**Robotic patient positioning couch**

**Why**
- Particle therapy centres with fixed beam ports can't turn the beam, so the patient must be brought to it. They need a motorised couch that takes a patient from loading to the beam.

**Patient and movement**
- Patients to 150 kg and 1.95 m, their weight centred about 1.2 m from the table's foot end
- Table surface from 900 to 1,500 mm above the floor
- Foot end carried 3 m from the pit's centre, over a 180° sector, at every height
- Table turns through 210°; at 1,000 to 1,500 mm it also rolls ±20° and pitches ±5°
- Any move within 60 s, room clear
- Position within a 0.5 mm sphere; head end sags 6 mm at most under 135 kg

**Beam**
- Table no wider than 450 mm. Over 1.2 m from the head end, to within 20 mm of the edges, it stops a beam that comes square to it like 15 mm of water at most.

**Room**
- Round concrete pit, 2,520 mm across and 440 mm deep above its levelling grout, twelve M24 anchors on a 1,240 mm circle; floor flush, walked on and mopped
- 3,000 kg at most on the slab
- The room's cabinet houses the drive electronics: three-phase 200 V, 11.6 kW of motors

**Safety and care**
- Moving gaps to ISO 13854: 25 mm for fingers, 120 mm for feet
- One failed brake must not drop or tip the patient
- No cables outside
- Tabletop comes off onto a trolley
- Floor parts lifted for service under 25 kg each

**Business**
- Four a year; factory cost up to €350,000
- The maker is a special-machine builder with machining, fabrication and assembly, and regular suppliers of castings, forgings, mouldings, composites, printed parts, rubber and drive components.

**Design reasoning**

**Where the weight should hang**

The patient sets the layout. If one lift axis at the pit's centre spanned the whole 3 m, the patient's weight would hang 4.2 m out: 150 × 9.81 × 4.2 = 6.2 kN m before any structure. I would rather cover the distance with joints that turn about upright axes, where weight loads bearings and not motors, and lift only with a short last arm. A telescopic column on a low link also loses. Under a table at 900 it has 900 − 337 − 62 = 501 mm of closed height for a 600 stroke, so it must nest, and it still needs tilt axes on top.

So J1 is a turntable in the floor and J2 stands 700 out on it. A low link of 1,415 leads to the shoulder, J3. The lift axis J4 is 200 further out and 595 above the floor, and its arm is 1,220 long. At the end are roll J5, pitch J6 and table yaw J7.

Six axes would do in principle. Without the turntable, though, the wrist's reach at 1,500 high is 1,415 + 200 + 1,163 = 2,778, and with the table pointing outward the foot end is 290 nearer, so it misses 3 m. Lengthening the link by 512 moves some 680 kg outward, by my mass estimate, and adds 3.4 kN m of tilt to J2. Its main bearing has only 0.8 to spare. The seventh axis also lets the controller choose the arm's bearing for a given table position.

**What each joint must hold**

J4 carries the patient at 1.22 + 0.90 m: 150 × 9.81 × 2.12 = 3.1 kN m. With the arm, wrist and table I estimate 6.15. A 2 kW motor gives 9.55 × 5 × 201 × 0.75 = 7.2 kN m, and the reducer is rated at 6.8.

With the table across the arm, J5 sees 150 × 9.81 × 0.9 = 1.3 kN m from the patient and about 1.85 in all, against 2.04. J6 sees about 1.9 with the table in line, against 2.22. Their 1 kW motors would give 3.18 × 4.8 × 231 × 0.75 = 2.6, so there too the reducer is the limit. J7 works against gravity only when the table is tilted: at 25° the patient asks 0.56 kN m of its 1.59.

J1 to J3 mainly accelerate. The patient at 4.44 m is 2,950 kg m², and reaching 6°/s in a second takes 310 N m of J1's 6,000. J1 has two pinions that pull against each other on the ring gear, which takes out the play. J2 and J3 use hollow 430 mm reducers with their own main bearings. J2's is the critical one: stretched out, I estimate 19.8 kN m on a rating of 20.58.

Accuracy can't rest on gear teeth, so J2 to J7 are read at their outputs. At 20 bits a turn, one step of J2 is 0.02 mm at the patient, 3.74 m away.

**Structure for four a year**

The pit frame, turntable and low link are S355, laser-cut and welded, because plate needs no tooling. They are stress-relieved and then milled whole, since welding would pull finished seats out of line. The link's two 15 mm webs, 216 high, take J2's moment at 19.8 × 10⁶ / (2 × 15 × 216² / 6) = 85 MPa, even without help from floor and roof.

The shoulder yoke, arm hub and arm tube are heavy, curved shapes with machined seats, so they are sand-cast in ductile iron. The wrist fork and column are sand-cast in A356, because each kilogram there loads J4 through the whole arm. Gear cases are milled from 6061, and where one piece holds the seats that set a gear mesh, they are cut in one clamping. The gears I make are case-hardened 16MnCr5, hobbed and ground. Motors, reducers, bearings, brakes and encoders are bought.

The slab's limit decides the walking surface. A 20 mm steel disc would weigh 720 kg, some 625 more than 8 mm aluminium, and with a patient the couch would come to 2,300 + 625 + 150 = 3,075 kg. So I use 8 mm sheet on ribs, and aluminium because the heaviest part to lift out would weigh 51 kg in steel. Half a floor in one piece would be 47 kg, so each half is cut into three lengths, the heaviest 17 kg.

Large covers are vacuum-formed or hot-bent ABS; small curved ones are sintered PA12. Neither needs a hard mould.

**A table the beam hardly sees**

The obvious top is a moulded carbon lay-up, but that needs a 2.2 m mould, and four tops a year would have to pay for it. I bond two bought flat carbon sheets, each 1.5 thick, to a 56 mm foam core inside a routed phenolic shell. Along the treated length the shell has a 2 mm floor, a 1 mm skin and 3 mm side walls. In water that is about 3 × 1.35 + 3 × 1.55 + 56 × 0.05 = 11.5 mm. The thick rim and the aluminium root plate stay at the foot end. Four spring-locked couplers release the top onto its trolley, and a load cell sits beneath them.

**Getting the leads through**

The robot cable I want takes 360° a metre. J1 turns 110° each way, which needs 306 mm of upright cable. The pit has 429 under the floor panels, and a bend of 65 at each end leaves less than 300. So at J1 the leads lie in a rotary energy chain with a 100 mm bend. At J2 and J3 they stand along the axis between two grips. J2 has 523 mm: 150 / 0.523 = 287° a metre. J7 turns 180° each way, which needs 500 mm, and the tabletop lies only 473 above the wrist's centre, so it gets a slip ring.

**Assembly and service**

The pit frame is levelled and grouted, then the chain and slewing ring go in. The turntable follows, with the leads fed up through its deck, then its drives and the floor, the link with its drive and cover, the yoke with the lift drive, the arm, the shoulder's covers, the fork, and the column with its pitch drive, built on the bench. The tabletop comes last. For service the floor covering rolls back and four hatches lift out over the J1 drives, the connectors, the junction board and the lubricator. The link's cover comes off in two lengths, each with a plug for its strips, and the wrist motors come out through openings of their own.

**Check against the brief**

- Payload: not shown yet. On estimated masses J2's bearing has only 4% in hand, and the reducers of J4 and J5 under 10%, so the arm must not gain weight, and the moving parts must be weighed before release.
- Height: met, 814 to 1,740.
- Reach: met. At 1,500 high, the worst height, the foot end gets to 3,187 even with the table pointing straight out, over 220°.
- Yaw: met, 360° from 915 high. At 900 about 300° are left, since the shoulder takes up some 30° to each side of straight back.
- Pitch ±5°: met with the table turned clear of the shoulder. At 1,000, the worst height, J6 needs −6 − 5 = −11° of its −15°.
- Roll ±20°: met with the table in line with the arm, where J5 gives ±25°. Missed with the table square to it: J6 stops at −15°, so one direction has its full 20° only above 1,236 mm, and 9° at 1,000. The controller brings the arm into line where it can. J6 lacks 20 − 9 = 11° there, and pitch at the same time asks up to 1° more, so its range must run to −15 − 12 = −27°. There the column would sink over 20 mm into the forearm, so both must be reshaped to keep 25 mm between them.
- Time: met where the joints can move together. J1's full sweep takes 37 s plus ramps, and no other joint needs longer for its own. Moves in which the arm must first lift clear are to be tested.
- Accuracy: to be tested. J1 is read only at its motors. It needs a scale on its slewing ring, because 0.5 mm at the patient is only 0.5 × 0.594 / 4.44 = 0.07 mm at the gear's teeth. Where the scale and its read head fit is still to be worked out, as the deck passes only 7 mm above the ring's outer part, and the turntable's junction board has no port left for the head.
- Sag: estimated at 5 mm for the top alone. That leaves 1 mm of the 6 for the arm, link and bearings. Their give must be calculated before the design is released, and the whole is to be tested.
- Patient length and table width: met, 2,200 by 400.
- Beam: met by calculation, 11 to 13 mm of water.
- Pit and flush floor: met, 2,510 across in the pit's 2,520. The only raised edge is 6 mm high and lies under the link. Strength underfoot and mopping are to be tested.
- Mass: 2,300 kg estimated, to be weighed. With a patient that is 2,450 of the slab's 3,000.
- Supply: met, 11.6 kW at 200 V.
- Gaps: missed in one place. The link's skirt passes 10 mm above the floor, where a finger needs 25, so touch-sensitive strips run round its lower edge and stop the drives. This miss stays open: either the buyer accepts the strips in place of the gap, which I have yet to ask, or the skirt must rise, and with it the beam behind it, itself only 24 up. The link's flanks sweep the room too, so they carry such strips like its tail and the shoulder. At 900 high a table turned back over the shoulder would clear it by about 12, so a safe position limit keeps the table, level or tilted, 25 mm clear of it. The slot behind the neck keeps 25 mm even on the stop. Under the lowered wrist about 128 is left, but less when it is rolled, so the controller then holds it high enough to keep 120. Other gaps are to be tested.
- Brakes: J4 to J7 have two each. The second one alone holds 60 × 201 = 12.1 kN m at J4 and 32 × 231 = 7.4 at J6, and 4 × 4.8 × 231 = 4.4 at J5 and J7, each above its load. The motors' own brakes alone are to be tested. J4's must hold 6,150 / (5 × 201) = 6.1 N m, and (6,150 + 150 × 9.81 × 1.01) / (5 × 201) = 7.6 with the patient sitting on the very head end, which its supplier has to confirm.
- Cables: met, all inside.
- Removable top: met.
- Floor parts: met, 17 kg.
- Cost: not costed. Suppliers' prices must be set against the €350,000 first. The mould-free tabletop, plate frames, formed covers and catalogue drives serve it.

One weak spot remains. A 150 kg patient sitting on the very head end asks 150 × 9.81 × 1.91 = 2.8 kN m of J6 before the table's own weight. That is above its rating though below its 4.0 peak, and it takes J4, J2's main bearing and, with the table across the arm, J5 past their ratings too, so patients must get on at the middle. The load cell keeps every joint on its brakes while someone sits there. J6's second brake is one of 32 N m, since 2.8 + 0.6 for the table = 3.4 kN m would leave one of 16 N m only 9%. Its extra 1 kg adds 1 × 9.81 × 2.84 = 28 N m at J2, which leaves the 4% there as it is.

The model that follows has neither J6's wider range, with the column and forearm reshaped for it, nor J1's scale, and both hold up its release.

design.py (build123d, millimetres) builds the pieces and their assembly, and ends with product, the parts list, where each made piece names the folder of its shop programs. Its other words: bodies: what moves as one, the first standing still; joins: how the copies of a body hold; joints: a tree, each at 0 in the pose drawn; couples: gears, screws, belts and cables; cables: drawn only; order: each copy with the way it comes from, and how far; show: about six seconds of the product at work; stands: false if it is held, hung or bolted down; mounted: what a wall, door or bench holds; carries: the load of its use; yearly: how many are made in a year; spec: the ratings, loads, sizes and flows of such a product; drives: what moves each axis; tools: tool points with their payload; tolerances: datums, sizes and fits that matter, by piece. Part 1 of 7:

FILE: design.py
"""Seven-axis robotic treatment couch: floor turntable, low link, shoulder, lift arm, three-axis wrist and tabletop.

The pit's floor is z = 0 and the treatment room's floor lies FLOOR above it. Each link is modelled in its own
frame, and each drive in the frame of its reducer (z from the input side to the output flange).
"""
import functools
import math
from bisect import bisect
from collections import defaultdict
from contextlib import contextmanager
from itertools import accumulate
from types import SimpleNamespace as Sizes

from build123d import *


# ---------------------------------------------------------------- axes and pose
FLOOR = 440  # depth of the pit
J2_OUT, LINK_LENGTH, J4_OUT, J4_HEIGHT, ARM_LENGTH = 700, 1415, 200, 595, 1220
J1_POSE, J2_POSE, J3_POSE, J4_POSE, J7_POSE = 43, -43, 110.8, 1.7, 81
ROLL_FLANGE = 720  # from J4 to the output flange of J5, under the arm's seam
PAYLOAD, PATIENT_X = 150, 900
EFFICIENCY, PEAK = 0.75, 2  # of a joint's gearing; the drives limit the current to so many times the rated one at most

# ---------------------------------------------------------------- screws, ISO 4762 and ISO 273
# Cap screws are class 10.9 and tightened by torque; all threads in metal take medium-strength threadlocker
PITCH = {3: 0.5, 4: 0.7, 5: 0.8, 6: 1, 8: 1.25, 10: 1.5, 12: 1.75, 16: 2}
CORE = {3: 2.5, 4: 3.3, 5: 4.2, 6: 5, 8: 6.8, 10: 8.5, 12: 10.2, 16: 14}
CLEARANCE = {3: 3.4, 4: 4.5, 5: 5.5, 6: 6.6, 8: 9, 10: 11, 12: 13.5, 16: 17.5}
HEAD = {3: 5.5, 4: 7, 5: 8.5, 6: 10, 8: 13, 10: 16, 12: 18, 16: 24}
COUNTERBORE = {3: 6.5, 4: 8.5, 5: 10.5, 6: 11.5, 8: 15, 10: 18, 12: 20}
SOCKET = {3: 2.5, 4: 3, 5: 4, 6: 5, 8: 6, 10: 8, 12: 10, 16: 14}
BUTTON = {3: (5.7, 1.65), 4: (7.6, 2.2), 5: (9.5, 2.75), 6: (10.5, 3.3)}  # ISO 7380 heads
# Torqued screws bear on machined faces; on aluminium they have a 300 HV washer or a steel clamp ring, which keeps the pressure under 280 MPa
WASHER = {size: Sizes(name=f"Washer M{size}", size=size, bore=bore, outer=outer, thick=thick) for size, bore, outer, thick in ((8, 8.4, 16, 1.6), (10, 10.5, 20, 2), (12, 13, 24, 2.5))}  # ISO 7089
NARROW_WASHER = Sizes(name="Narrow washer M10", size=10, bore=10.5, outer=18, thick=1.6)  # ISO 7092
THICK_WASHER = Sizes(name="Thick washer M10", size=10, bore=10.5, outer=25, thick=4)  # DIN 7349
CLAMP_RING, SPOT_FACE = Sizes(outer=132, inner=90, thick=5, recess=134), Sizes(d=28, depth=2)
SPRING_HOLE, JACK_ANGLES = 0.1, (105, 285)  # a spring pin's hole is drilled so much over its size; two threads in a pinned flange jack it off
REDUCER_PIN_DEPTH = 14  # of a wrist reducer's spring pins, in its gear case and in its carrier
DOWEL_POSITION, DOWEL_SLIP = 0.03, 0.02  # the zone for the axis of a solid dowel's hole; the hole that slips over it is reamed so much larger
CLAMP_HOLE = 6.6  # holds iron and steel on the machine's table
LEAD_IN, PLAY, TIGHT, BEARING_FIT = 1, 0.04, 0.03, 0.012  # chamfer at each seat; a close sliding or bonded fit; a press fit; that of a bearing in steel
GROUND_FIT, RUBBER_FIT, BUSH_FIT = 0.04, 0.4, 0.025  # press fit of a ground tube or stop pin; that of a seal or a lead; that of a rubber bush, as a share of its size
PAD, DRAFT = 5, 1.5  # height of a machined pad on a casting; draft of castings


# ---------------------------------------------------------------- bought drive units
def like(sizes, **changes):
    return Sizes(**{**vars(sizes), **changes})


# Cycloidal reducers of catalogue sizes. Their ratings are in N m: rated at 5 rpm, peak for start and stop, and the tilt that their main bearings bear for good.
# For a moment they bear the tilt "shock", and five times the rated torque. A patient who drops onto the head end (2 g) asks 27 kN m of J2 and 4.6 of the wrist.
# Their pin holes are ordered for spring pins, in a zone of 0.1 to the pilot.
LARGE = Sizes(name="Large", hollow=True, rated=4360, peak=7840, tilt=20580, shock=39200,
              flange=430, pilot=370, carrier=320, boss=170, length=105, nose=15, pilot_length=20, flange_thick=30, shaft=140, bore=90, tube=85,
              wheel_seat=100, wheel_top=-10, wheel_width=20, wheel_circle=120, wheel_screw=6, ratio=119, grams=(34000, 40000, 6000),
              case_screw=12, case_circle=402, case_angles=range(15, 360, 30), case_dowels=(),
              out_screw=16, out_circle=216, out_angles=range(15, 360, 30), out_dowels=())
MEDIUM = Sizes(name="Medium", hollow=False, rated=6800, peak=12250, tilt=11000, shock=22000,
               flange=340, pilot=290, carrier=250, boss=150, length=130, nose=15, pilot_length=20, flange_thick=35, shaft=100, bore=30, tube=40,
               wheel_seat=60, wheel_top=-4, wheel_width=22, wheel_circle=80, wheel_screw=6, ratio=201, grams=(27000, 30000, 5000),
               case_screw=12, case_circle=314, case_angles=range(30, 360, 30), case_dowels=(105, 285),
               out_screw=16, out_circle=200, out_angles=range(15, 360, 30), out_dowels=())
SMALL = Sizes(name="Small", hollow=True, rated=1630, peak=2940, tilt=3920, shock=7840,
              flange=250, pilot=190, carrier=150, boss=80, length=80, nose=15, pilot_length=10, flange_thick=22, shaft=76, bore=40, tube=38,
              wheel_seat=50, wheel_top=-3, wheel_width=12, wheel_circle=63, wheel_screw=5, ratio=231, grams=(9500, 8000, 2000),
              case_screw=10, case_circle=230, case_angles=(45, 70, 110, 135, 225, 250, 290, 315), case_dowels=(90, 270),
              out_screw=10, out_circle=115, out_angles=[22.5 * k for k in range(16) if k % 8 != 4], out_dowels=(90, 270))
PITCH_UNIT = like(SMALL, name="Pitch", hollow=False, rated=2220, peak=4000, tilt=4000, shock=8000, flange=240, pilot=200, length=90, nose=22, grams=(10000, 10000, 2000),
                  case_screw=8, case_circle=222, case_angles=range(45, 330, 30), case_dowels=(120, 240))
ROLL_UNIT = like(SMALL, name="Roll", rated=2040, peak=3670, tilt=7050, shock=14100, flange=290, pilot=240, carrier=205, length=110, flange_thick=32, grams=(17000, 17000, 3000),
                 case_screw=12, case_circle=266, case_angles=range(15, 360, 30), case_dowels=(30, 330))
BOSS_HEIGHT, CARRIER_BACK = 4, 5

# servo motors on standard square flanges: 130, 100, 80 and 60; their shafts are ordered short, and 14 across on the 80 so that the wrist shares one pinion
# The 130 is a short-frame motor: on J4 it ends beside the harness that rises along J3
M130 = Sizes(name="2 kW", torque=9.55, square=130, pilot=110, circle=145, screw=8, flange=12, length=180, shaft=22, shoulder=24, tip=46, key=6, lead=11, grams=(5600, 2900, 1500, 400))
M100 = Sizes(name="1.5 kW", torque=4.77, square=100, pilot=95, circle=115, screw=8, flange=10, length=200, shaft=19, shoulder=12, tip=40, key=6, lead=10, grams=(3200, 1500, 950, 350))
M80 = Sizes(name="1 kW", torque=3.18, square=80, pilot=70, circle=90, screw=5, flange=8, length=160, shaft=14, shoulder=12, tip=26, key=5, lead=8, grams=(1800, 800, 550, 150))
M60 = Sizes(name="600 W", torque=1.91, square=60, pilot=50, circle=70, screw=4, flange=6, length=138, shaft=14, shoulder=12, tip=26, key=5, lead=7, grams=(1000, 450, 400, 150))
ROLL_BRAKE = Sizes(square=60, pilot=50, circle=70, screw=4, flange=6, length=60, shaft=14, shoulder=12, tip=26, key=5)
YAW_BRAKE = like(ROLL_BRAKE, length=110)  # with a geared cam switch behind it
LIFT_BRAKE = Sizes(name="Lift", outer=150, thick=34, circle=134, screw=6, flange=10, shaft=MEDIUM.bore, reach=36, newton_metres=60, grams=(3200, 700))
PITCH_BRAKE = Sizes(name="Pitch", outer=130, thick=30, circle=118, screw=4, flange=6, shaft=SMALL.bore, reach=28, newton_metres=32, grams=(1950, 500))
TURN_GEARHEAD = Sizes(name="Turntable", motor=M130, cube=130, neck=170, drop=155, reach=115, pilot=110, circle=145, screw=10, shaft=55, shoulder=45, tip=105, key=16, ratio=135, grams=(19000, 5000, 600))
LINK_GEARHEAD = Sizes(name="Link", motor=M100, cube=100, neck=96, drop=80, reach=90, pilot=50, circle=76, screw=6, shaft=19, shoulder=17, tip=39, key=6, ratio=2, grams=(4400, 450, 300))
PILOT_HEIGHT, PLUG_HEIGHT, SIGNAL_LEAD = 3, 16, 6

# ---------------------------------------------------------------- ball bearings, ISO 15; split is where the rings meet
B6201, B6204 = Sizes(name="6201", bore=12, split=18.4, outer=32, width=10), Sizes(name="6204", bore=20, split=28.6, outer=47, width=14)
B6212, B6912 = Sizes(name="6212", bore=60, split=76, outer=110, width=22), Sizes(name="6912", bore=60, split=70, outer=85, width=13)
FLOAT = 1  # the reducers locate J4 and J6; the outer rings of these two support bearings slide, with so much room

# ---------------------------------------------------------------- gears
RING_GEAR = Sizes(module=6, teeth=198)
TURN_PINION = Sizes(name="Turntable", module=6, teeth=26, on=TURN_GEARHEAD)
LINK_PINION = Sizes(name="Link", module=2, teeth=20, on=LINK_GEARHEAD)
LINK_WHEEL = Sizes(name="Link", module=2, teeth=90, on=LARGE)
LIFT_PINION = Sizes(name="Lift", module=2.5, teeth=20, on=M130)
LIFT_IDLER = Sizes(name="Lift", module=2.5, teeth=44, on=MEDIUM, bearing=B6204, lip=4, pin="Lift idler pin")
LIFT_WHEEL = Sizes(name="Lift", module=2.5, teeth=100, on=MEDIUM)
WRIST_PINION = Sizes(name="Wrist", module=1.5, teeth=20, on=M80)
PITCH_IDLER = Sizes(name="Pitch", module=1.5, teeth=80, on=SMALL, bearing=B6201, lip=2, pin="Wrist idler pin")
YAW_IDLER = Sizes(name="Yaw", module=1.5, teeth=46, on=SMALL, bearing=B6201, lip=2, pin="Wrist idler pin")
WRIST_WHEEL = Sizes(name="Wrist", module=1.5, teeth=96, on=SMALL)
BACKLASH, MOST_BACKLASH = 0.06, 0.2  # off each tooth: a share of the module, and at most so many mm
KEY_DEPTH = {5: 2.3, 6: 2.8, 16: 4.3}  # in the hub, DIN 6885
END_SCREW = {12: 4, 14: 4, 19: 6, 20: 6, 22: 6, 55: 12}  # by the shaft
END_WASHER = {4: (18, 1), 6: (28, 2), 12: (72, 6)}  # by the screw


def apart(*gears):
    """Distance from the first gear's axis to the last one's, along a straight train."""
    return sum(a.module * (a.teeth + b.teeth) / 2 for a, b in zip(gears, gears[1:]))


def backlash(gear):
    return min(BACKLASH * gear.module, MOST_BACKLASH)


TURN_OFFSET, LINK_OFFSET, ROLL_OFFSET = apart(RING_GEAR, TURN_PINION), apart(LINK_WHEEL, LINK_PINION), apart(WRIST_WHEEL, WRIST_PINION)

# gear cases: back is the face away from the reducer; a train has its idler and motor beside the reducer.
# They are greased for life, and their flanges are shut with anaerobic sealant.
LINK_CASE = Sizes(back=-48, floor=-34, outer=368, circle=346, pocket=310, seal=(85, 100, 9))
LINK_TUBE_START = LINK_CASE.back - 12
LIFT_TRAIN = Sizes(name="Lift", unit=MEDIUM, motor=M130, wheel=LIFT_WHEEL, idler=LIFT_IDLER, pinion=LIFT_PINION, back=-33, outer=350, sunk=15.5, cover=6, cover_hole=44, brake=LIFT_BRAKE,
                   cover_screw=6, cover_spots=((-152, 40), (-152, -40), (40, 152), (40, -152), (222, 62), (222, -62)))
PITCH_TRAIN = Sizes(name="Pitch", unit=PITCH_UNIT, motor=M80, wheel=WRIST_WHEEL, idler=PITCH_IDLER, pinion=WRIST_PINION, back=-21, cover=4, cover_hole=50, brake=PITCH_BRAKE,
                    cover_screw=4, cover_spots=((-84, 0), (0, 84), (0, -84), (128, 71), (128, -71), (234, 0)))
YAW_TRAIN = Sizes(name="Yaw", unit=SMALL, motor=M60, wheel=WRIST_WHEEL, idler=YAW_IDLER, pinion=WRIST_PINION, back=-21, outer=256)
for train in (LIFT_TRAIN, PITCH_TRAIN, YAW_TRAIN):
    train.idler_x, train.motor_x = apart(train.wheel, train.idler), apart(train.wheel, train.idler, train.pinion)
    train.sides = (0, 180) if train is YAW_TRAIN else (0,)  # the second brake of J7 has a train of its own, opposite the motor's
ROLL_CASE = Sizes(outer=328, circle=314, spigot=290, seat=16, back=-21, rim=-18, plate=9, plate_outer=286, plate_circle=236)
GEAR_ROOM, WRIST_SEAL = 3, (38, 52, 7)

# ---------------------------------------------------------------- pit but for the floor ring
RING_OUTER, RING_INNER, RING_THICK, RING_SEGMENTS, RING_CIRCLE = 1255, 1212, 10, 6, 2464
WIPER_THICK, WIPER_INNER, CURB_INNER, CURB_THICK, PIT_WALL_R, PIT_WALL, PIT_WALL_SEGMENTS, DUCT = 2, 1200, 1220, 10, 1245, 4, 4, 100
BASE_THICK, ANCHOR_CIRCLE, ANCHOR_ANGLE, ANCHOR_HOLE, RIB_COUNT, RIB = 8, 1240, 5, 26, 12, (150, 48, 20)  # an anchor stands beside each rib
SEAT_RING, FACING = Sizes(inner=1010, outer=1160, thick=25), 3  # so much is milled off both seats of the slewing ring, after welding and stress relief
SLEW = Sizes(inner=890, race=1040, height=65, step=10, outer_circle=1100, inner_circle=960, outer_screws=20, inner_screws=16, grams=(108000, 112000))
SLEW_Z = BASE_THICK + RIB[1] + SEAT_RING.thick - FACING
PANEL_R, PANEL_ANGLE, CONNECTOR_PLATE = 1020, 225, (390, 90, 8)
CONNECTOR = Sizes(flange=(113, 43), body=(93, 43, 29), holes=(103, 32), opening=(82, 35), pitch=125)  # heavy-duty bulkhead housing, size 16 B
TROUGH = Sizes(start=470, end=770, width=110, foot=25, height=45, thick=2)  # covers the harness where the pinions of J1 pass over it

# ---------------------------------------------------------------- turntable; z from the room's floor
DISC_R, VINYL, PANEL_THICK, FLOOR_SEAM, J2_HOLE = 1208, 2.5, 8, 2, 444
DECK_THICK, DECK_R, DECK_END, DECK_HALF, DECK_HOLE = 18, 560, 940, 250, 240
DECK_TOP = SLEW_Z + SLEW.height + SLEW.step + DECK_THICK - FACING - FLOOR
FRAME_TOP, WEB, BETWEEN_WEBS, WEB_END, WEB_TIP = -VINYL - PANEL_THICK, 12, 440, 1175, -90
RIM_INNER, RIM_OUTER, RIM_THICK, OUTRIGGER_X, DIAGONAL_ANGLE = 1150, 1196, 20, 280, 40
SEAM_BAR, UPSTAND = Sizes(start=-1145, end=415, width=50, thick=15, screws=(-1115, -700, -320, -200, 200, 350)), Sizes(outer=300, width=15, height=6)
HATCH = Sizes(gap=1, thread=8, middle=((0, 350), (0, 900)), end=((-450, 750), (-900, 330)))  # threads for two screw-in handles
LUBRICATOR, NOZZLE = Sizes(d=66, height=130, foot=(104, 70), holes=88, outlet=25), Sizes(thread=8, head=14, height=12, tip=23)
DRIVE_PLATE, TURN_SPREAD = (250, 200, 20), 9.5  # the two pinions of J1 stand so many degrees to each side
CROSS_WEBS_X, PORTAL = (-830, -250, 398, 920), (350, 130)
DRIVE_SEAT = Sizes(back=290, thick=25, recess=1, corner=70)
J2_BASE, J3_BASE = -90, 242  # input faces of the two large reducers

# ---------------------------------------------------------------- low link; z from the room's floor
COVER_R, COVER_BOTTOM, COVER_TOP, COVER_EDGE, COVER_WALL, COVER_DRAFT = 317, 97, 337, 48, 6, 1.1
CROWN_ALONG, CROWN_ACROSS = 16000, 1950
NECK_R, NECK_TOP, NECK_HOLE, NECK_REST_X = 278, 340, 450, 100
SKIRT_R, SKIRT_BOTTOM, SKIRT_TOP, SKIRT_THICK, SKIRT_SEAM, SKIRT_SCREW_Z = 297, 10, 135, 2, 5, 116
BEAD, BEAD_HOLE, COVER_BEADS_Z, LINK_BEAD_ANGLE = (12, 6), 8, (108, 238), 172
BEAM_BOTTOM, BEAM_PLATE, BEAM_TOP, BEAM_R, BEAM_OVERHANG, HORN, SKIRT_POST = 24, 15, 255, 294, 150, 24, (25, 90, 8)
HUB_D, HUB_THICK, SKIRT_POST_X = 430, 25, 60
COVER_RIB, COVER_ARM = Sizes(thick=8, pitch=102, start=-140, end=1110), Sizes(x=140, angle=10, inner=255, width=25, screw_z=155)
BEAM_FLOOR, DIAPHRAGMS_X = BEAM_BOTTOM + BEAM_PLATE, (-150, 135, 600)

# ---------------------------------------------------------------- shoulder
SHOULDER_HALF, SHOULDER_WALL, BAND_INNER, BAND_OUTER, BAND_ROUND, TOP_SLOPE = 321, 4, 162, 212, 51, 3.6
BAND_EDGE, PRINT_WALL, SEAM = SHOULDER_HALF + 1 - BAND_ROUND, 3, 0.4
LID_CROWN, LID_FRONT, LID_WALL, LEDGE, HOOD_INNER, HUB_COVER_HALF = 21, -44, 4, 197, 187, 183
SHOULDER_BEAD_Z, SHOULDER_BEAD_ANGLE, SHOULDER_BEAD_RUN, BEAD_SHIFT = 143, 89.9, J4_OUT + 35, 2.3
NOSE_LEG = 153  # the nose band ends so far behind J4
TOP_RUN = round((J4_OUT - BAND_INNER * math.sin(math.radians(TOP_SLOPE))) / math.cos(math.radians(TOP_SLOPE)))
PAN_BOTTOM, PAN_TOP, PAN_WALL, PAN_HOLE, PAN_NOTCH = 343, 381.5, 4, 330, (260, 360)
YOKE = Sizes(base_r=215, base_top=382, inner=125, outer=160, cheek_r=175, foot=140)
BEARING_PLATE, LIFT_TRUNNION = Sizes(spigot=135, outer=175), Sizes(pad=270, flange=276, circle=250, screw=8, dowel=10, thick=28, grip=15, shoulder=135, end=190, bore=30, bearing=B6212)

# ---------------------------------------------------------------- arm and wrist; x along the arm
SHELL = Sizes(start=225, end=ROLL_FLANGE - 1, root_r=176, tip_r=170, wall=4, root_screw=240)
HUB_COVER_START, HUB_COVER_END = -120, 258
ARM = Sizes(hub_r=140, drive=-85, support=105, end_wall=25, opening=230, joint=300, joint_flange=22, joint_bore=180, joint_circle=240, tube_r=150, wall=9, keel=30)
ARM_HATCH, HARNESS_BRIDGE = (350, 548, 130), Sizes(middle=60, end=10, thick=5)  # the roll motor is changed through the hatch
ARM_ROWS = [(0, 128, -78, 97, 5), (90, 131, -79, 98, 4.4), (150, 135, -80, 99, 3.6), (215, 143, -120, 124, 2.6), (260, 149, -145, 145, 2.1), (285, 150, -150, 150, 2)]  # x, half height, y from, y to, fullness
# forearm cover: x from the wrist's centre, half width, bottom, top, fullness above and below
WRIST_ROWS = [(-499, 170, -170, 170, 2, 2), (-435, 178, -179, 180, 2, 2), (-368, 185, -186, 187, 2.05, 2.05), (-320, 185, -184, 172, 2.2, 2.15),
              (-272, 184, -174, 131, 2.7, 2.4), (-232, 182, -164, 96, 3.4, 2.6), (-175, 181, -154, 96, 4.2, 3), (-95, 180, -150, 116, 5, 3.3), (0, 180, -150, 129, 5.6, 3.4)]
WRIST_NOSE, WRIST_SPLIT, WRIST_SLOT = 158, -222, 98
LAMP = Sizes(x=-372, angle=48, r=188, d=22, body=16)
FORK = Sizes(flange_r=152, flange=30, front=-176, drive=-98, cheek=100, cheek_outer=124, cheek_r=120, seat_pad=214, pad_back=-310, pad_half=74, keel=-104, wall=10)
FORK_ROWS = [(-475, 100, -96, 100, 2), (-400, 95, -95, 103, 2.4), (-320, 82, -93, 116, 3.6), (-250, 78, -93, 120, 4.5), (FORK.front, 78, -93, 120, 4.5)]
FORK_BOX = Sizes(back=-345, front=FORK.front + 3, top=84, bottom=-100, corner=12)  # its thick top and bottom carry the cheeks past the openings for the pitch motor
PITCH_TRUNNION = Sizes(pad=166, flange=170, circle=150, screw=6, dowel=8, thick=18, grip=8, shoulder=111, end=138, bore=44, bearing=B6912)
COLUMN = Sizes(hub_r=85, support=80, opening=134, deck=182, top=196, deck_r=180, pad=256, pad_bottom=174, pin_z=150, wall=14, side=-38, drive_wall=18, riser=100, cable_hole=(117, 80))
NECK_COVER = Sizes(r=133, half=96, edge=8, opening=PITCH_UNIT.flange + 5, lug=146)
NECK_PAD, FINGER = Sizes(width=172, bottom=40, top=165, thick=5, lead=(55, 150)), 25  # a finger's gap, ISO 13854
COLUMN_R, RING_R, RING_BOTTOM, SLEEVE_BOTTOM, SLEEVE_TOP, SLEEVE_WALL, RING_SEAM, RING_ROUND = 202, 199, 170, 226, 358, 4, 112, 40
COLLAR = Sizes(r=201, bottom=360, shoulder=420, top=437, top_r=192, groove=(2, 1), seam=125, window=(98, 34), window_z=391, window_angle=95)
ADAPTER, LOAD_CELL, COUPLER_PLATE = Sizes(outer=248, thick=15), Sizes(outer=200, height=56, recess=150, recess_depth=20, hub=130, spigot=50, circle=176, hub_circle=104), Sizes(outer=336, thick=16, notch=(112, 76))
COUPLER = Sizes(outer=96, height=53, circle=74, x=104, y=52, plate=80, plate_thick=12, plate_circle=60, stud=32, relief=0.6, spigot=25)
OVERLOAD_POST = Sizes(outer=22, neck=16, hole=17, circle=224, angles=(58, 122, 238, 302), gap=0.2)
SLIP_RING = Sizes(case=30, length=114, flange=56, flange_thick=3, circle=46, stem=18, pin=8, leads_z=166)
CLAMP, SMALL_CLAMP = Sizes(name="Harness clamp", bore=62, height=48, holes=96), Sizes(name="Small harness clamp", bore=40, height=30, holes=64)
CLAMP_WIDTH, STRIP_PLUG = 20, Sizes(length=44, across=14, screw_y=12)
EARTH_LUG = Sizes(screw=5, thick=2, offset=14, height=18)
LARGE_BUSH, TUBE_BUSH, FORK_BUSH, SMALL_BUSH, GROMMET = (68, 90, 15), (68, 75, 12), (33, 76, 12), (38, 44, 12), (16, 20, 14)  # bore, outside and length
RING_GAP, READER_R, ROLL_READER_R, LINK_READER_R, YAW_READER_R = 5, 46, 36, 58, 105
READER_BRACKET = Sizes(start=165, upright=132, height=88, width=34, thick=3)  # from the axis of J7

# ---------------------------------------------------------------- the harness across J1, J2, J3 and J6
# J1: an energy chain lies on its side inside the slewing ring, and rolls between a trough on the pit's floor and a drum under the deck.
CHAIN = Sizes(bend=100, inner_r=150, pitch=56, links=18, inside=(32, 100), outside=(50, 116), wall=3, lift=3, end=30, start=PANEL_ANGLE + 25, outer_wrap=62)
CHAIN.outer_r, CHAIN.floor = CHAIN.inner_r + 2 * CHAIN.bend, BASE_THICK + CHAIN.lift + CHAIN.wall
CHAIN.inner_wrap = math.degrees((CHAIN.links * CHAIN.pitch - math.pi * CHAIN.bend - math.radians(CHAIN.outer_wrap) * CHAIN.outer_r) / CHAIN.inner_r)
CHAIN_TROUGH, CHAIN_DRUM = Sizes(lead=8, angle=140, outer=402, circle=780), Sizes(gap=6, circle=276, ear=(150, 24, 6))
CHAIN_RISE, HAND_HOLE = 80, Sizes(d=160, y=-335)  # the leads rise through the deck so far behind the moving end; the chain is served through the hole
# J2 and J3: the harness stands along the axis between two grips, as far apart as the pit's floor and the covers allow, and bends only outside them.
AXIS_GRIP, DECK_GRIP, BUSH_FLANGE, HARNESS_BEND = (0, CLAMP.bore, 12), (0, CLAMP.bore, CLAMP_WIDTH), 3, 65
GRIP_HANGER = Sizes(length=90, width=104, foot=32, height=38, thick=4)  # under the deck
GRIP_BRIDGE = like(GRIP_HANGER, width=230, height=45)  # in the link's roof
GRIP_STAND = like(GRIP_HANGER, height=100)  # on the link's floor
GRIP_MAST = Sizes(heel=30, top=217, arm=142, reach=100, width=84, thick=5, lean=5)  # on the yoke's left cheek; it leans back, clear of the raised hub cover
BRIDGE_GRIP_Y = -35  # beside the middle rib, which slides past with the link's cover
# J6: the harness runs free through the trunnion, from the clamp on the fork to a grip on its upright leg inside the column.
COLUMN_GRIP, COLUMN_WALL_Y = (0, SMALL_CLAMP.bore, 12), COLUMN.support - PAD - COLUMN.wall
GRIP_SHELF = Sizes(r=26, reach=32, z=90, thick=COLUMN_GRIP[2], screw=5, screw_x=20)  # it stands out from the column's wall, above the trunnion's flange

# ---------------------------------------------------------------- ranges, limit switches and stops
# The controller keeps the axes in their ranges; past them a limit switch cuts the drives, and then a steel stop bears the rated torque.
# J7 turns a full circle, so it has no stop: the geared cam switch on its second brake cuts the drives, and both brakes close.
TURN_RANGE, LINK_RANGE, SHOULDER_RANGE, ROLL_RANGE, YAW_RANGE = 110, 150, 160, 25, 180  # each way
LIFT_RANGE, PITCH_RANGE = (-15, 30), (-15, 50)  # from level; at the low ends a foot still has 120 under the wrist, and a finger 25 under and behind the column
SWITCH_PAST, STOP_PAST = 1, 3  # degrees past the ranges of J4 and J6
SWITCH, SLOT_PLAY = Sizes(d=14, height=20, gap=2, leads=(4, 8)), 1
BLOCK_SWITCH = Sizes(face=17, length=28, holes=(12, 22))  # senses with its front face
TURN_STOP = Sizes(r=840, angle=TURN_RANGE + 6, post=(30, 60), gusset=(250, 90, 20), switches=(-4, 4))
LINK_STOP = Sizes(unit=LARGE, middle=180, screws=(165, 195), inner=186, outer=215, half=20, base=19, top=99, r=197, pin=20, length=40, reach=14, lug=20, ends=(173.6, 186.4), switches=(171, 189))
ROLL_STOP = Sizes(unit=ROLL_UNIT, middle=0, screws=(315, 345, 15, 45), inner=121, outer=145, half=53, base=40, top=126, r=133, pin=20, lug=5,
                  ends=(-ROLL_RANGE - 10, ROLL_RANGE + 10), switches=(210, 150), flag=12)
STOP_PIN = Sizes(d=25, long=90, medium=70, short=40)
LIFT_STOP = Sizes(r=98, pin=STOP_PIN.d, pins=("Long stop pin", "Medium stop pin"), swing=(-LIFT_RANGE[1], -LIFT_RANGE[0]))  # two pins share the load; the longer one passes the switches
PITCH_STOP = Sizes(r=62, pin=STOP_PIN.d, pins=("Medium stop pin", "Short stop pin"), swing=PITCH_RANGE)
for stop in (LIFT_STOP, PITCH_STOP):
    stop.switch_r = stop.r + stop.pin / 2 + SWITCH.gap  # the switches lie outside the slot and look at the pin's side
    beyond = SWITCH_PAST + round(math.degrees(BLOCK_SWITCH.face / 2 / stop.switch_r), 1)
    stop.ends, stop.switches = ((stop.swing[0] - past, stop.swing[1] + past) for past in (STOP_PAST, beyond))

# ---------------------------------------------------------------- tabletop; x toward the head, z from the wrist's centre
TABLE_FOOT, TABLE_LENGTH, TABLE_WIDTH, TABLE_BOTTOM, TABLE_TOP = -290, 2200, 400, 473, 535
TABLE_HEAD = TABLE_FOOT + TABLE_LENGTH
HEAD_CORNER, FOOT_CORNER, TABLE_EDGE, INDEX_PITCH, INDEX_COUNT, INDEX_FIRST, INDEX_Y = 50, 32, 22, 146, 9, 690, 184
GUARD_HEIGHT, GUARD_THICK, HEAD_GUARD_FROM, FOOT_GUARD_TO, GUARD_SLOPE = 142, 8, 1510, 470, 118
GUARD_ROUND, FOOT_GUARD_TOE, FOOT_GUARD_BLEND = 80, 24, 40  # the foot guard's slope starts so far behind its tip, and blends into the table's edge
GUARD_LAP = 30  # the guards are bonded so deep to the table's edge: the foot guard outside its rim, the head guard inside its wall
TABLE_DISC = Sizes(outer=386, bottom=439, circle=300, sunk=15.5)
TABLE_SKIN, TABLE_FLOOR, TABLE_WALL, ROOT_RIM, ROOT_END, POCKET_CORNER = 1, 2, 3, 28, 330, 36  # the thick rim ends with the foot guard
THIN_FROM, SKIN_RIM, INDEX_HOLE = FOOT_GUARD_TO + 10, TABLE_WALL + GUARD_THICK, (11, 14)
CARBON = 1.5  # two full-width sheets on a foam core keep the sag near 5 under 135 kg; out to its thin side walls the top stops a beam like 11 to 13 of water

# ---------------------------------------------------------------- junction board
BOARD = Sizes(length=100, width=64, thick=1.6, holes=(90, 54), hole=3.2, post=8,
              plugs={"in": (-18, 23), "out": (18, 23), "bus 1": (-28, -24), "bus 2": (-10, -24), "brake 1": (6, -24), "brake 2": (18, -24), "lamp": (30, -24),
                     "brakes in": (-1, 10), "brakes out": (16, 10), "loop in": (-23, 9), "loop out": (-21, -12),
                     **{f"limit {k}": (-40, 25 - 10 * k) for k in (1, 2, 3, 4)}, **{f"coupler {k}": (39, 22 - 9 * k) for k in (1, 2, 3, 4)}})

# ---------------------------------------------------------------- frames of the links and drives, in the pose as drawn
TURNTABLE = Pos(0, 0, FLOOR) * Rot(0, 0, J1_POSE)
LINK = TURNTABLE * Pos(J2_OUT, 0, 0) * Rot(0, 0, J2_POSE)
SHOULDER = LINK * Pos(LINK_LENGTH, 0, 0) * Rot(0, 0, J3_POSE)
NOSE = SHOULDER * Pos(J4_OUT, 0, J4_HEIGHT)
SLOPE = Rot(0, -TOP_SLOPE, 0)
LIFT_ARM = NOSE * Rot(0, -J4_POSE, 0)
WRIST = LIFT_ARM * Pos(ARM_LENGTH, 0, 0)
UPRIGHT = WRIST * Rot(0, J4_POSE, 0)
TABLE = UPRIGHT * Rot(0, 0, J7_POSE)
ACROSS = Plane((0, 0, 0), x_dir=(1, 0, 0), z_dir=(0, 1, 0))
BACKWARD = Location(Plane((0, 0, 0), x_dir=(-1, 0, 0), z_dir=(0, 1, 0)))
ALONG = Location(Plane((0, 0, 0), x_dir=(0, 0, -1), z_dir=(1, 0, 0)))
FLIP = Rot(180, 0, 0)
J4_SEAT = Pos(0, ARM.drive - MEDIUM.length, 0) * BACKWARD  # in NOSE
J5_SEAT = Pos(ROLL_FLANGE - ROLL_UNIT.length, 0, 0) * ALONG  # in LIFT_ARM
J5_OUTPUT = Pos(-ARM_LENGTH, 0, 0) * J5_SEAT  # in WRIST
J6_SEAT = Pos(0, FORK.drive - PITCH_UNIT.pilot_length, 0) * BACKWARD  # in WRIST
J7_SEAT = Pos(0, 0, COLUMN.top - YAW_TRAIN.back)  # in UPRIGHT
ARM_FRONT = ROLL_FLANGE - ROLL_UNIT.length + ROLL_CASE.rim
COLUMN_DRIVE = FORK.drive - PITCH_UNIT.pilot_length + PITCH_UNIT.length
CELL_Z = COLUMN.top - YAW_TRAIN.back + SMALL.length + ADAPTER.thick
PLATE_Z = CELL_Z + LOAD_CELL.height
COUPLER_Z = PLATE_Z + COUPLER_PLATE.thick


# ================================================================ features that many pieces share
CUT, KEEP = Mode.SUBTRACT, Mode.INTERSECT
RISING, SINKING = (Align.CENTER, Align.CENTER, Align.MIN), (Align.CENTER, Align.CENTER, Align.MAX)
HERE = Location()


def polar(radius, angle):
    return radius * math.cos(math.radians(angle)), radius * math.sin(math.radians(angle))


def spread(count, start=0):
    return [start + 360 * k / count for k in range(count)]


def spot(x, y, z, way=(0, 0, 1)):
    """Where a screw's head bears; the head points along way."""
    return Location(Plane((x, y, z), z_dir=way))


def other_side(spots):
    """The same screws on the other side of y = 0."""
    return [spot(s.position.X, -s.position.Y, s.position.Z, (Axis(s).direction.X, -Axis(s).direction.Y, Axis(s).direction.Z)) for s in spots]


def circle_of(diameter, angles, z=0, down=False, on=HERE):
    return [on * Pos(*polar(diameter / 2, a), z) * (FLIP if down else HERE) for a in angles]


def fanned(radius, angles, on=HERE):
    """Spots on a circle, each with its x pointing outward."""
    return [on * Rot(0, 0, a) * Pos(radius, 0, 0) for a in angles]


def corners(x, y, z=0, down=False, on=HERE):
    return [on * Pos(i * x, j * y, z) * (FLIP if down else HERE) for i in (-1, 1) for j in (-1, 1)]


def within(frame, spots):
    return [frame * s for s in spots]


def disc(diameter, z0, z1, mode=Mode.ADD, on=HERE):
    with Locations(on * Pos(0, 0, z0)):
        Cylinder(diameter / 2, z1 - z0, align=RISING, mode=mode)


def block(x0, x1, y0, y1, z0, z1, mode=Mode.ADD, on=HERE):
    with Locations(on * Pos(x0, y0, z0)):
        Box(x1 - x0, y1 - y0, z1 - z0, align=Align.MIN, mode=mode)


def turned(profile, mode=Mode.ADD, on=HERE, angle=360):
    """Revolves a profile of (diameter, z) about the z of a frame."""
    with BuildSketch(Plane(on * Location(Plane.XZ))) as outline:
        Polygon(*[(d / 2, z) for d, z in profile], align=None)
    revolve(outline.sketch, Axis(on), angle, mode=mode)


def drilled(spots, diameter, depth, below=0):
    with Locations(*[s * Pos(0, 0, -below) for s in spots]):
        Cylinder(diameter / 2, depth, align=SINKING, mode=CUT)


def cleared(spots, size, grip, sunk=0, washer=None):
    """Clearance holes under the heads, and counterbores for them or their washers."""
    drilled(spots, CLEARANCE[size], grip)
    if sunk:
        drilled(spots, washer.outer + 1 if washer else COUNTERBORE[size], sunk, -sunk)


def spot_faced(spots, diameter=SPOT_FACE.d):
    """Machined seats in a cored face."""
    drilled(spots, diameter, SPOT_FACE.depth, -SPOT_FACE.depth)


def countersunk(spots, size, grip, above=0):
    """On a curved face the cone runs out so far above the heads."""
    drilled(spots, CLEARANCE[size], grip)
    with Locations(*[s * Pos(0, 0, above) for s in spots]):
        Cone(CLEARANCE[size] / 2, 1.12 * size + above, 1.12 * size + above - CLEARANCE[size] / 2, align=SINKING, mode=CUT)


def tapped(spots, size, depth, below=0, blind=True):
    """Threads that start so far below the heads; a blind one has three pitches of core hole under it."""
    drilled(spots, size, depth, below)
    if blind:
        drilled(spots, CORE[size], depth + 3 * PITCH[size], below)


def seat(diameter, depth, on=HERE):
    """A fitted bore with its lead-in, sunk from the frame's origin against its z."""
    turned([(0, 0), (diameter + 2 * LEAD_IN, 0), (diameter, -LEAD_IN), (diameter, -depth), (0, -depth)], CUT, on)


def pilot_for(diameter):
    """What slides into a milled seat of that diameter."""
    return diameter - (0.1 if diameter <= 120 else 0.15 if diameter <= 250 else 0.2)


def posts(spots, diameter, height, below=0, taper=0):
    """Bosses that end so far below the heads."""
    with Locations(*[s * Pos(0, 0, -below) for s in spots]):
        if taper:
            Cone(diameter / 2 + height * math.tan(math.radians(taper)), diameter / 2, height, align=SINKING)
        else:
            Cylinder(diameter / 2, height, align=SINKING)


def drafted(outline, y0, y1, mode=Mode.ADD):
    """An outline drawn on ACROSS, extruded to both sides of that parting with draft."""
    for reach in (y0, y1):
        extrude(outline, abs(reach), dir=(0, math.copysign(1, reach), 0), taper=DRAFT, mode=mode)


def around(*circles):
    """The convex outline round circles (x, y, radius), given anticlockwise."""
    pairs = list(zip(circles, circles[1:] + circles[:1]))
    normals = [math.degrees(math.atan2(b[1] - a[1], b[0] - a[0]) - math.acos((a[2] - b[2]) / math.dist(a[:2], b[:2]))) for a, b in pairs]
    with BuildSketch() as outline:
        with BuildLine():
            arcs = [CenterArc(c[:2], c[2], before, (after - before) % 360) for c, before, after in zip(circles, normals[-1:] + normals, normals)]
            for a, b in zip(arcs, arcs[1:] + arcs[:1]):
                Line(a @ 1, b @ 0)
        make_face()
    return outline.sketch


def window(x0, x1, y0, y1, radius):
    with BuildSketch() as outline:
        with Locations(((x0 + x1) / 2, (y0 + y1) / 2)):
            RectangleRounded(x1 - x0, y1 - y0, radius)
    return outline.sketch


def centred(length, width, radius):
    return window(-length / 2, length / 2, -width / 2, width / 2, radius)


def plate(outline, z0, z1, mode=Mode.ADD, on=HERE):
    extrude(on * Pos(0, 0, z0) * outline, z1 - z0, dir=Axis(on).direction, mode=mode)


def folded(course, thick, width):
    """A strip that is bent to one thickness of radius; course is its middle as (x, z)."""
    with BuildSketch(Plane.XZ) as profile:
        with BuildLine():
            FilletPolyline(*course, radius=1.5 * thick)
        trace(line_width=thick)
    extrude(profile.sketch, width / 2, both=True)


def keel_spot(x, z, way):
    """A cover's screw, square to the drafted top (way 1) or bottom of a keel at height z."""
    lean = math.radians(DRAFT)
    return spot(x, 15, z - way * 15 * math.tan(lean), (0, math.sin(lean), way * math.cos(lean))) * Pos(0, 0, 4)


def keel(x0, x1, z0, z1, y0=-ARM.keel):
    """A cast pad along the parting, for the screws of the covers."""
    drafted(ACROSS * window(x0, x1, -z1, -z0, 6), y0, ARM.keel)


def sector(inner, outer, angle):
    """A ring segment that starts at +x, less the gap to its neighbours."""
    with BuildSketch() as outline:
        with BuildLine():
            gap = math.degrees(SEAM / 2 / outer)
            arcs = [CenterArc((0, 0), r, gap, angle - 2 * gap) for r in (inner, outer)]
            for end in (0, 1):
                Line(arcs[0] @ end, arcs[1] @ end)
        make_face()
    return outline.sketch


def teeth(gear):
    """The outline of a spur gear with 20 degree involute teeth, the first on +x."""
    pitch_r = gear.module * gear.teeth / 2
    base_r, root_r, tip_r = pitch_r * math.cos(math.radians(20)), pitch_r - 1.25 * gear.module, pitch_r + gear.module

    def involute(r):
        angle = math.acos(min(base_r / r, 1))
        return math.tan(angle) - angle

    def flank(r, middle, side):
        half = (math.pi / 2 - backlash(gear) / gear.module) / gear.teeth + involute(pitch_r) - involute(r)
        return polar(r, middle + side * math.degrees(half))

    foot_r, edges = max(base_r, root_r), []
    for middle in spread(gear.teeth):
        for side in (-1, 1):
            edges.append(Edge.make_three_point_arc(*(flank(r, middle, side) for r in (foot_r, 0.6 * foot_r + 0.4 * tip_r, tip_r))))
            if foot_r > root_r:
                edges.append(Edge.make_line(flank(root_r, middle, side), flank(foot_r, middle, side)))
        step = 360 / gear.teeth
        edges.append(Edge.make_three_point_arc(flank(tip_r, middle, -1), polar(tip_r, middle), flank(tip_r, middle, 1)))
        edges.append(Edge.make_three_point_arc(flank(root_r, middle, 1), polar(root_r, middle + step / 2), flank(root_r, middle + step, -1)))
    return Face(Wire(edges))


def tip_diameter(gear):
    return gear.module * (gear.teeth + 2)

def section(x, y0, y1, z0, z1, n, mid, slope):
    """The outline across x: y0 to y1 wide at height mid, z0 to z1 high; n is its fullness above and below, slope its draft."""
    y, half, edges = (y0 + y1) / 2, (y1 - y0) / 2, []
    for high, power in zip((z1 - mid, z0 - mid), n):
        lean = min(slope * abs(high), 0.6 * half)
        turns = [k * math.pi / 400 for k in range(401)]
        rise = [abs(math.sin(t)) ** (2 / power) if 0 < k < 400 else 0 for k, t in enumerate(turns)]
        fine = [Vector(x, y + (half - lean * r) * math.copysign(abs(math.cos(t)) ** (2 / power), math.cos(t)), mid + high * r) for t, r in zip(turns, rise)]
        run = [0, *accumulate((b - a).length for a, b in zip(fine, fine[1:]))]
        marks = [(bisect(run, s := run[-1] * k / 16) - 1, s) for k in range(1, 16)]
        points = [fine[0], *(fine[i] + (fine[i + 1] - fine[i]) * ((s - run[i]) / (run[i + 1] - run[i])) for i, s in marks), fine[-1]]
        ways = [Vector(0, -lean, way * high).normalized() * (run[-1] / 16) for way in (1, -1)]
        edges.append(Edge.make_spline(points, ways, parameters=list(range(17)), scale=False))
    return Wire(edges)


def evened(rows, count):
    """Rows at even steps, on curves that pass through the given ones and never overshoot them."""
    steps = [math.hypot(b[0] - a[0], max(abs(v - u) for u, v in zip(a[1:5], b[1:5]))) for a, b in zip(rows, rows[1:])]
    rates = [[(v - u) / h for u, v in zip(a, b)] for a, b, h in zip(rows, rows[1:], steps)]
    slopes = [rates[0], *([2 * p * q / (p + q) if p * q > 0 else 0 for p, q in zip(a, b)] for a, b in zip(rates, rates[1:])), rates[-1]]
    for i in range(count):
        s, k = i * sum(steps) / (count - 1), 0
        while k < len(steps) - 1 and s > steps[k]:
            s, k = s - steps[k], k + 1
        t, h = s / steps[k], steps[k]
        yield [(1 + 2 * t) * (1 - t) ** 2 * a + t * (1 - t) ** 2 * h * p + t * t * (3 - 2 * t) * b + t * t * (t - 1) * h * q for a, b, p, q in zip(rows[k], rows[k + 1], slopes[k], slopes[k + 1])]


def inset(rows, wall):
    """The rows of the room inside a wall."""
    near = [(rows[max(k - 1, 0)], rows[min(k + 1, len(rows) - 1)]) for k in range(len(rows))]
    return [(r[0], *(r[i] + wall * math.hypot(1, (b[i] - a[i]) / (b[0] - a[0])) * (1 if i % 2 else -1) for i in range(1, 5)), *r[5:]) for r, (a, b) in zip(rows, near)]


def lofted(rows, count=16, draft=0, on=Plane.XY):
    """A smooth solid along x through rows (x, y0, y1, z0, z1, fullness above, fullness below, height of the widest line)."""
    return Solid.make_loft([on * section(*r[:5], r[5:7], r[7], math.tan(math.radians(draft))) for r in evened(rows, count)])


def cast_body(rows, wall=0, start=0, end=0):
    """A cast link parted at y = 0, or with a wall its room; start and end lengthen it."""
    rows = inset([(x, -half, half, y0, y1, n, n, 0) for x, half, y0, y1, n in rows], wall)
    rows[0], rows[-1] = (rows[0][0] - start, *rows[0][1:]), (rows[-1][0] + end, *rows[-1][1:])
    return lofted(rows, 12, DRAFT, ACROSS)


def mirrored(piece, plane=Plane.XZ):
    with BuildPart() as other:
        add(mirror(piece, plane, mode=Mode.PRIVATE))
    return other.part


def tilted(piece, angles):
    """The piece turned into the frame in which it fits the printer."""
    with BuildPart() as lying:
        add(piece, rotation=angles)
    return lying.part


def stood(angles, side=1):
    """Turns a tilted piece back; side -1 for its mirror image."""
    return Rot(side * angles[0], angles[1], side * angles[2]).inverse()


# ================================================================ where the screws sit
def flange_top(unit):
    return unit.pilot_length + unit.flange_thick


def case_spots(unit, but=()):
    return circle_of(unit.case_circle, [a for a in unit.case_angles if a not in but], flange_top(unit))


def case_dowels(unit):
    return circle_of(unit.case_circle, unit.case_dowels, unit.pilot_length)


def output_spots(unit, grip=0):
    return circle_of(unit.out_circle, unit.out_angles, unit.length + grip)


def output_dowels(unit):
    return circle_of(unit.out_circle, unit.out_dowels, unit.length, down=True)


def stop_screws(stop):
    return circle_of(stop.unit.case_circle, stop.screws, flange_top(stop.unit) + stop.base)


def wheel_spots(unit):
    return circle_of(unit.wheel_circle, spread(4, 45), unit.wheel_top - unit.wheel_width + unit.wheel_screw + 0.5, down=True)


def switch_spots(stop):
    return fanned(getattr(stop, "switch_r", stop.r), stop.switches, stop.face)


def block_switch_screws(spots):
    return [at * Pos(x, 0, BLOCK_SWITCH.face) for at in spots for x in BLOCK_SWITCH.holes]


def clamp_spots(clamp, on=HERE):
    return [on * Pos(0, y, 4) for y in (-clamp.holes / 2, clamp.holes / 2)]


def motor_spots(motor, on=HERE):
    return circle_of(motor.circle, spread(4, 45), -motor.flange, down=True, on=on)


def gearhead_spots(head, grip, on=HERE):
    return circle_of(head.circle, spread(4, 45), grip, on=on)


def gearhead_motor(head):
    return Location(Plane((-head.reach, 0, -head.drop), x_dir=(0, -1, 0), z_dir=(1, 0, 0)))


def train_motor(train):
    return Pos(train.motor_x, 0, train.unit.pilot_length) * FLIP * Rot(0, 0, -90 if train is YAW_TRAIN else 0)


def cover_spots(train):
    return [Pos(x, y, train.back - train.cover) * FLIP for x, y in train.cover_spots]


def brake_frame(train):
    return Pos(0, 0, train.back - train.cover) * FLIP


def brake_spots(brake, on=HERE):
    return circle_of(brake.circle, spread(3, 60), brake.flange, on=on)


def board_spots(on, z=0):
    return corners(BOARD.holes[0] / 2, BOARD.holes[1] / 2, z, on=on)


def reader_spots(on):
    return [on * Pos(9, y, 8) for y in (-12, 12)]


def side_spots(y, way, points):
    return [spot(x, y, z, (0, way, 0)) for x, z in points]


def radial(radius, angle, z):
    return spot(*polar(radius, angle), z, (*polar(1, angle), 0))


def hat_spots(hat):
    return corners(hat.width / 2 + hat.foot - 10, hat.length / 2 - 20, hat.thick)


def on_chain(radius, angle, way=1):
    """A place in the middle of the energy chain; its x points on toward the moving end."""
    return Rot(0, 0, CHAIN.start + angle) * Pos(radius, 0, CHAIN.floor + CHAIN.outside[1] / 2) * Rot(0, 0, 90 * way)


def cover_radius(z):
    return COVER_R - (z - COVER_BOTTOM) * math.tan(math.radians(COVER_DRAFT))


def on_cover(z):
    """A spot on the drafted side of the link's cover, at +x of its round end."""
    return Pos(cover_radius(z), 0, z) * Rot(0, 90 - COVER_DRAFT, 0)


RING_SPOTS = circle_of(RING_CIRCLE, [360 / RING_SEGMENTS * k / 6 for k in (1, 3, 5)])
RIM_SPOTS = circle_of(RIM_INNER + RIM_OUTER, (6, 32, 58, 84))
SEAM_SPOTS = [Pos(x, SEAM_BAR.width / 4 + 1, 0) for x in SEAM_BAR.screws]
SLEW_OUTER_SPOTS = circle_of(SLEW.outer_circle, spread(SLEW.outer_screws, 9), SLEW.height - 17)
SLEW_INNER_SPOTS = circle_of(SLEW.inner_circle, spread(SLEW.inner_screws))
PANEL_FRAME = Rot(0, 0, PANEL_ANGLE) * Location(Plane((PANEL_R, 0, BASE_THICK + CONNECTOR_PLATE[1] / 2), x_dir=(0, 1, 0), z_dir=(1, 0, 0)))
CONNECTOR_FRAMES = [Pos(k * CONNECTOR.pitch, 0, CONNECTOR_PLATE[2]) for k in (-1, 0, 1)]
CONNECTOR_SPOTS = corners(CONNECTOR.holes[0] / 2, CONNECTOR.holes[1] / 2, 4)
TURN_MOUNTS = {axis: (angle, Pos(*polar(TURN_OFFSET, 180 + angle), 0)) for axis, angle in (("J1", TURN_SPREAD), ("J1 second", -TURN_SPREAD))}
DRIVE_PLATE_SPOTS = corners(DRIVE_PLATE[0] / 2 - 25, DRIVE_PLATE[1] / 2 - 20, DRIVE_PLATE[2])
DRIVE_PLATE_CLAMPS = [Pos(x, 0, DRIVE_PLATE[2]) for x in (-105, 105)]
PIT_CLAMP, DECK_CLAMP, LINK_CLAMP = Rot(0, 0, PANEL_ANGLE) * Pos(860, 0, BASE_THICK), Pos(330, -80, 0), Pos(1050, -80, BEAM_FLOOR)
YOKE_CLAMP, FORK_CLAMP = Pos(-123, 53, YOKE.base_top) * Rot(0, 0, 142), Pos(-125, FORK.cheek_outer - PAD, 0) * Location(ACROSS)
DECK_BOARD, DECK_LUBRICATOR, DECK_NOZZLE = Pos(200, 130, 0), Pos(-90, -170, 0), Pos(-RING_GEAR.module * RING_GEAR.teeth / 2, 0, 0)
LUBRICATOR_SPOTS = [Pos(way * LUBRICATOR.holes / 2, 0, 4) for way in (-1, 1)]
TROUGH_FRAME = Rot(0, 0, PANEL_ANGLE) * Pos((TROUGH.start + TROUGH.end) / 2, 0, BASE_THICK) * Rot(0, 0, 90)
TROUGH_SPOTS = corners(TROUGH.width / 2 + TROUGH.foot - 10, (TROUGH.end - TROUGH.start) / 2 - 20, TROUGH.thick)
CHAIN_FIXED_END, CHAIN_MOVING_END = on_chain(CHAIN.outer_r, 0), Rot(0, 0, -J1_POSE) * on_chain(CHAIN.inner_r, CHAIN.outer_wrap - CHAIN.inner_wrap, -1)
CHAIN_TROUGH_SPOTS = circle_of(CHAIN_TROUGH.circle, [CHAIN.start + 40 * k for k in range(4)], CHAIN.floor)
CHAIN_DRUM_SPOTS = fanned(CHAIN_DRUM.circle / 2, spread(3, 60))
HANGER_FRAME, STAND_FRAME = Pos(J2_OUT, 0, -DECK_THICK) * FLIP, Pos(LINK_LENGTH, 0, BEAM_FLOOR) * Rot(0, 0, 90)
ROOF_FRAME = Pos(0, 0, BEAM_TOP + GRIP_BRIDGE.thick) * Rot(0, 0, 90) * FLIP
ROOF_SPOTS = [ROOF_FRAME * s * Pos(0, 0, -GRIP_BRIDGE.thick) * FLIP for s in hat_spots(GRIP_BRIDGE)]
LINK_PLUG, STRIP_PLUG_SPOTS = Pos(1560, -175, BEAM_FLOOR), [Pos(x, STRIP_PLUG.screw_y, 4) for x in (-12, 12)]
FLANK_PLUG = Pos(1385, -262, BEAM_FLOOR)  # beside the web, within reach once the tail cover is off
LINK_HEAD = Pos(0, LINK_OFFSET, LINK_CASE.back)
LINK_HEAD_SPOTS = gearhead_spots(LINK_GEARHEAD, LINK_CASE.floor - LINK_CASE.back - 7, LINK_HEAD)
LINK_CASE_SPOTS = circle_of(LINK_CASE.circle, spread(8), LINK_CASE.back, down=True)
COVER_ARMS = [Pos(x, 0, 0) * Rot(0, 0, way * 90) for x in (COVER_ARM.x, LINK_LENGTH - COVER_ARM.x) for way in (-1, 1)]
COVER_ARMS += [Pos(LINK_LENGTH, 0, 0) * Rot(0, 0, way * (90 - COVER_ARM.angle)) for way in (-1, 1)]
COVER_SPOTS = [at * on_cover(COVER_ARM.screw_z) for at in COVER_ARMS]
LINK_BEAD_HOLES = [Pos(LINK_LENGTH, 0, 0) * Rot(0, 0, -65) * on_cover(z) for z in COVER_BEADS_Z]
FLANK_BEAD_HOLES = [Pos(LINK_LENGTH - 35, 0, 0) * Rot(0, 0, -90) * on_cover(z) for z in COVER_BEADS_Z]
SKIRT_BEAD_HOLES = [Pos(x, 0, SKIRT_BOTTOM + BEAD[0] / 2) * Rot(0, 0, angle) * Pos(SKIRT_R, 0, 0) * Rot(0, 90, 0) for x, angle in ((LINK_LENGTH - 14, -90), (LINK_LENGTH, -86.7))]
END_SKIRT_SPOTS = [radial(SKIRT_R, a, SKIRT_SCREW_Z) for a in (110, 180, 250)]
SIDE_SKIRT_SPOTS = [spot(x, -SKIRT_R, SKIRT_SCREW_Z, (0, -1, 0)) for x in (SKIRT_POST_X, LINK_LENGTH / 2, LINK_LENGTH - SKIRT_POST_X)]
FAR_END = Pos(LINK_LENGTH, 0, 0) * Rot(0, 0, 180)
YOKE_BOTTOM = J3_BASE + LARGE.length
PAN_SPOTS = corners(173, 24, PAN_BOTTOM, down=True)
BAND_FOOT = (-170, 90, YOKE.base_top + 17)
HOOD_FOOT = (0, 138, YOKE.cheek_r + 18)
LID_ARCH, LID_SCREW_R = (BAND_EDGE ** 2 + LID_CROWN ** 2) / (2 * LID_CROWN), 250
LID_SPOTS = [at * Pos(0, 0, BAND_OUTER + LID_CROWN - LID_ARCH) * Rot(0, math.degrees(math.asin(LID_SCREW_R / LID_ARCH)), 0) * Pos(0, 0, LID_ARCH)
             for at in (Pos(20, 0, 0) * Rot(0, 0, 90), Rot(0, 0, 150))]
SHOULDER_BEAD_HOLES = [at * spot(-15, SHOULDER_HALF, z, (0, 1, 0)) for at, z in ((SLOPE * Pos(J4_OUT - TOP_RUN, 0, 0), SHOULDER_BEAD_Z), (HERE, -SHOULDER_BEAD_Z))]
YOKE_BOARD = Location(Plane((-40, YOKE.outer, 425), x_dir=(1, 0, 0), z_dir=(0, 1, 0)))
CHEEK_CLAMPS = side_spots(YOKE.outer, 1, [(-40, 400), (-60, 480), (-5, 500), (55, 430), (110, 402)])
BASE_CLAMPS = corners(185, 62, YOKE.base_top)
MAST_SPOTS = [s * Pos(0, 0, -PAD) for s in CHEEK_CLAMPS[1:3]]
MAST_FRAME = Pos((MAST_SPOTS[0].position + MAST_SPOTS[1].position) / 2) * Rot(0, -90 - GRIP_MAST.lean, 0) * Pos(-GRIP_MAST.heel, YOKE.inner + PAD - YOKE.outer, 0) * Rot(90, 0, 0)
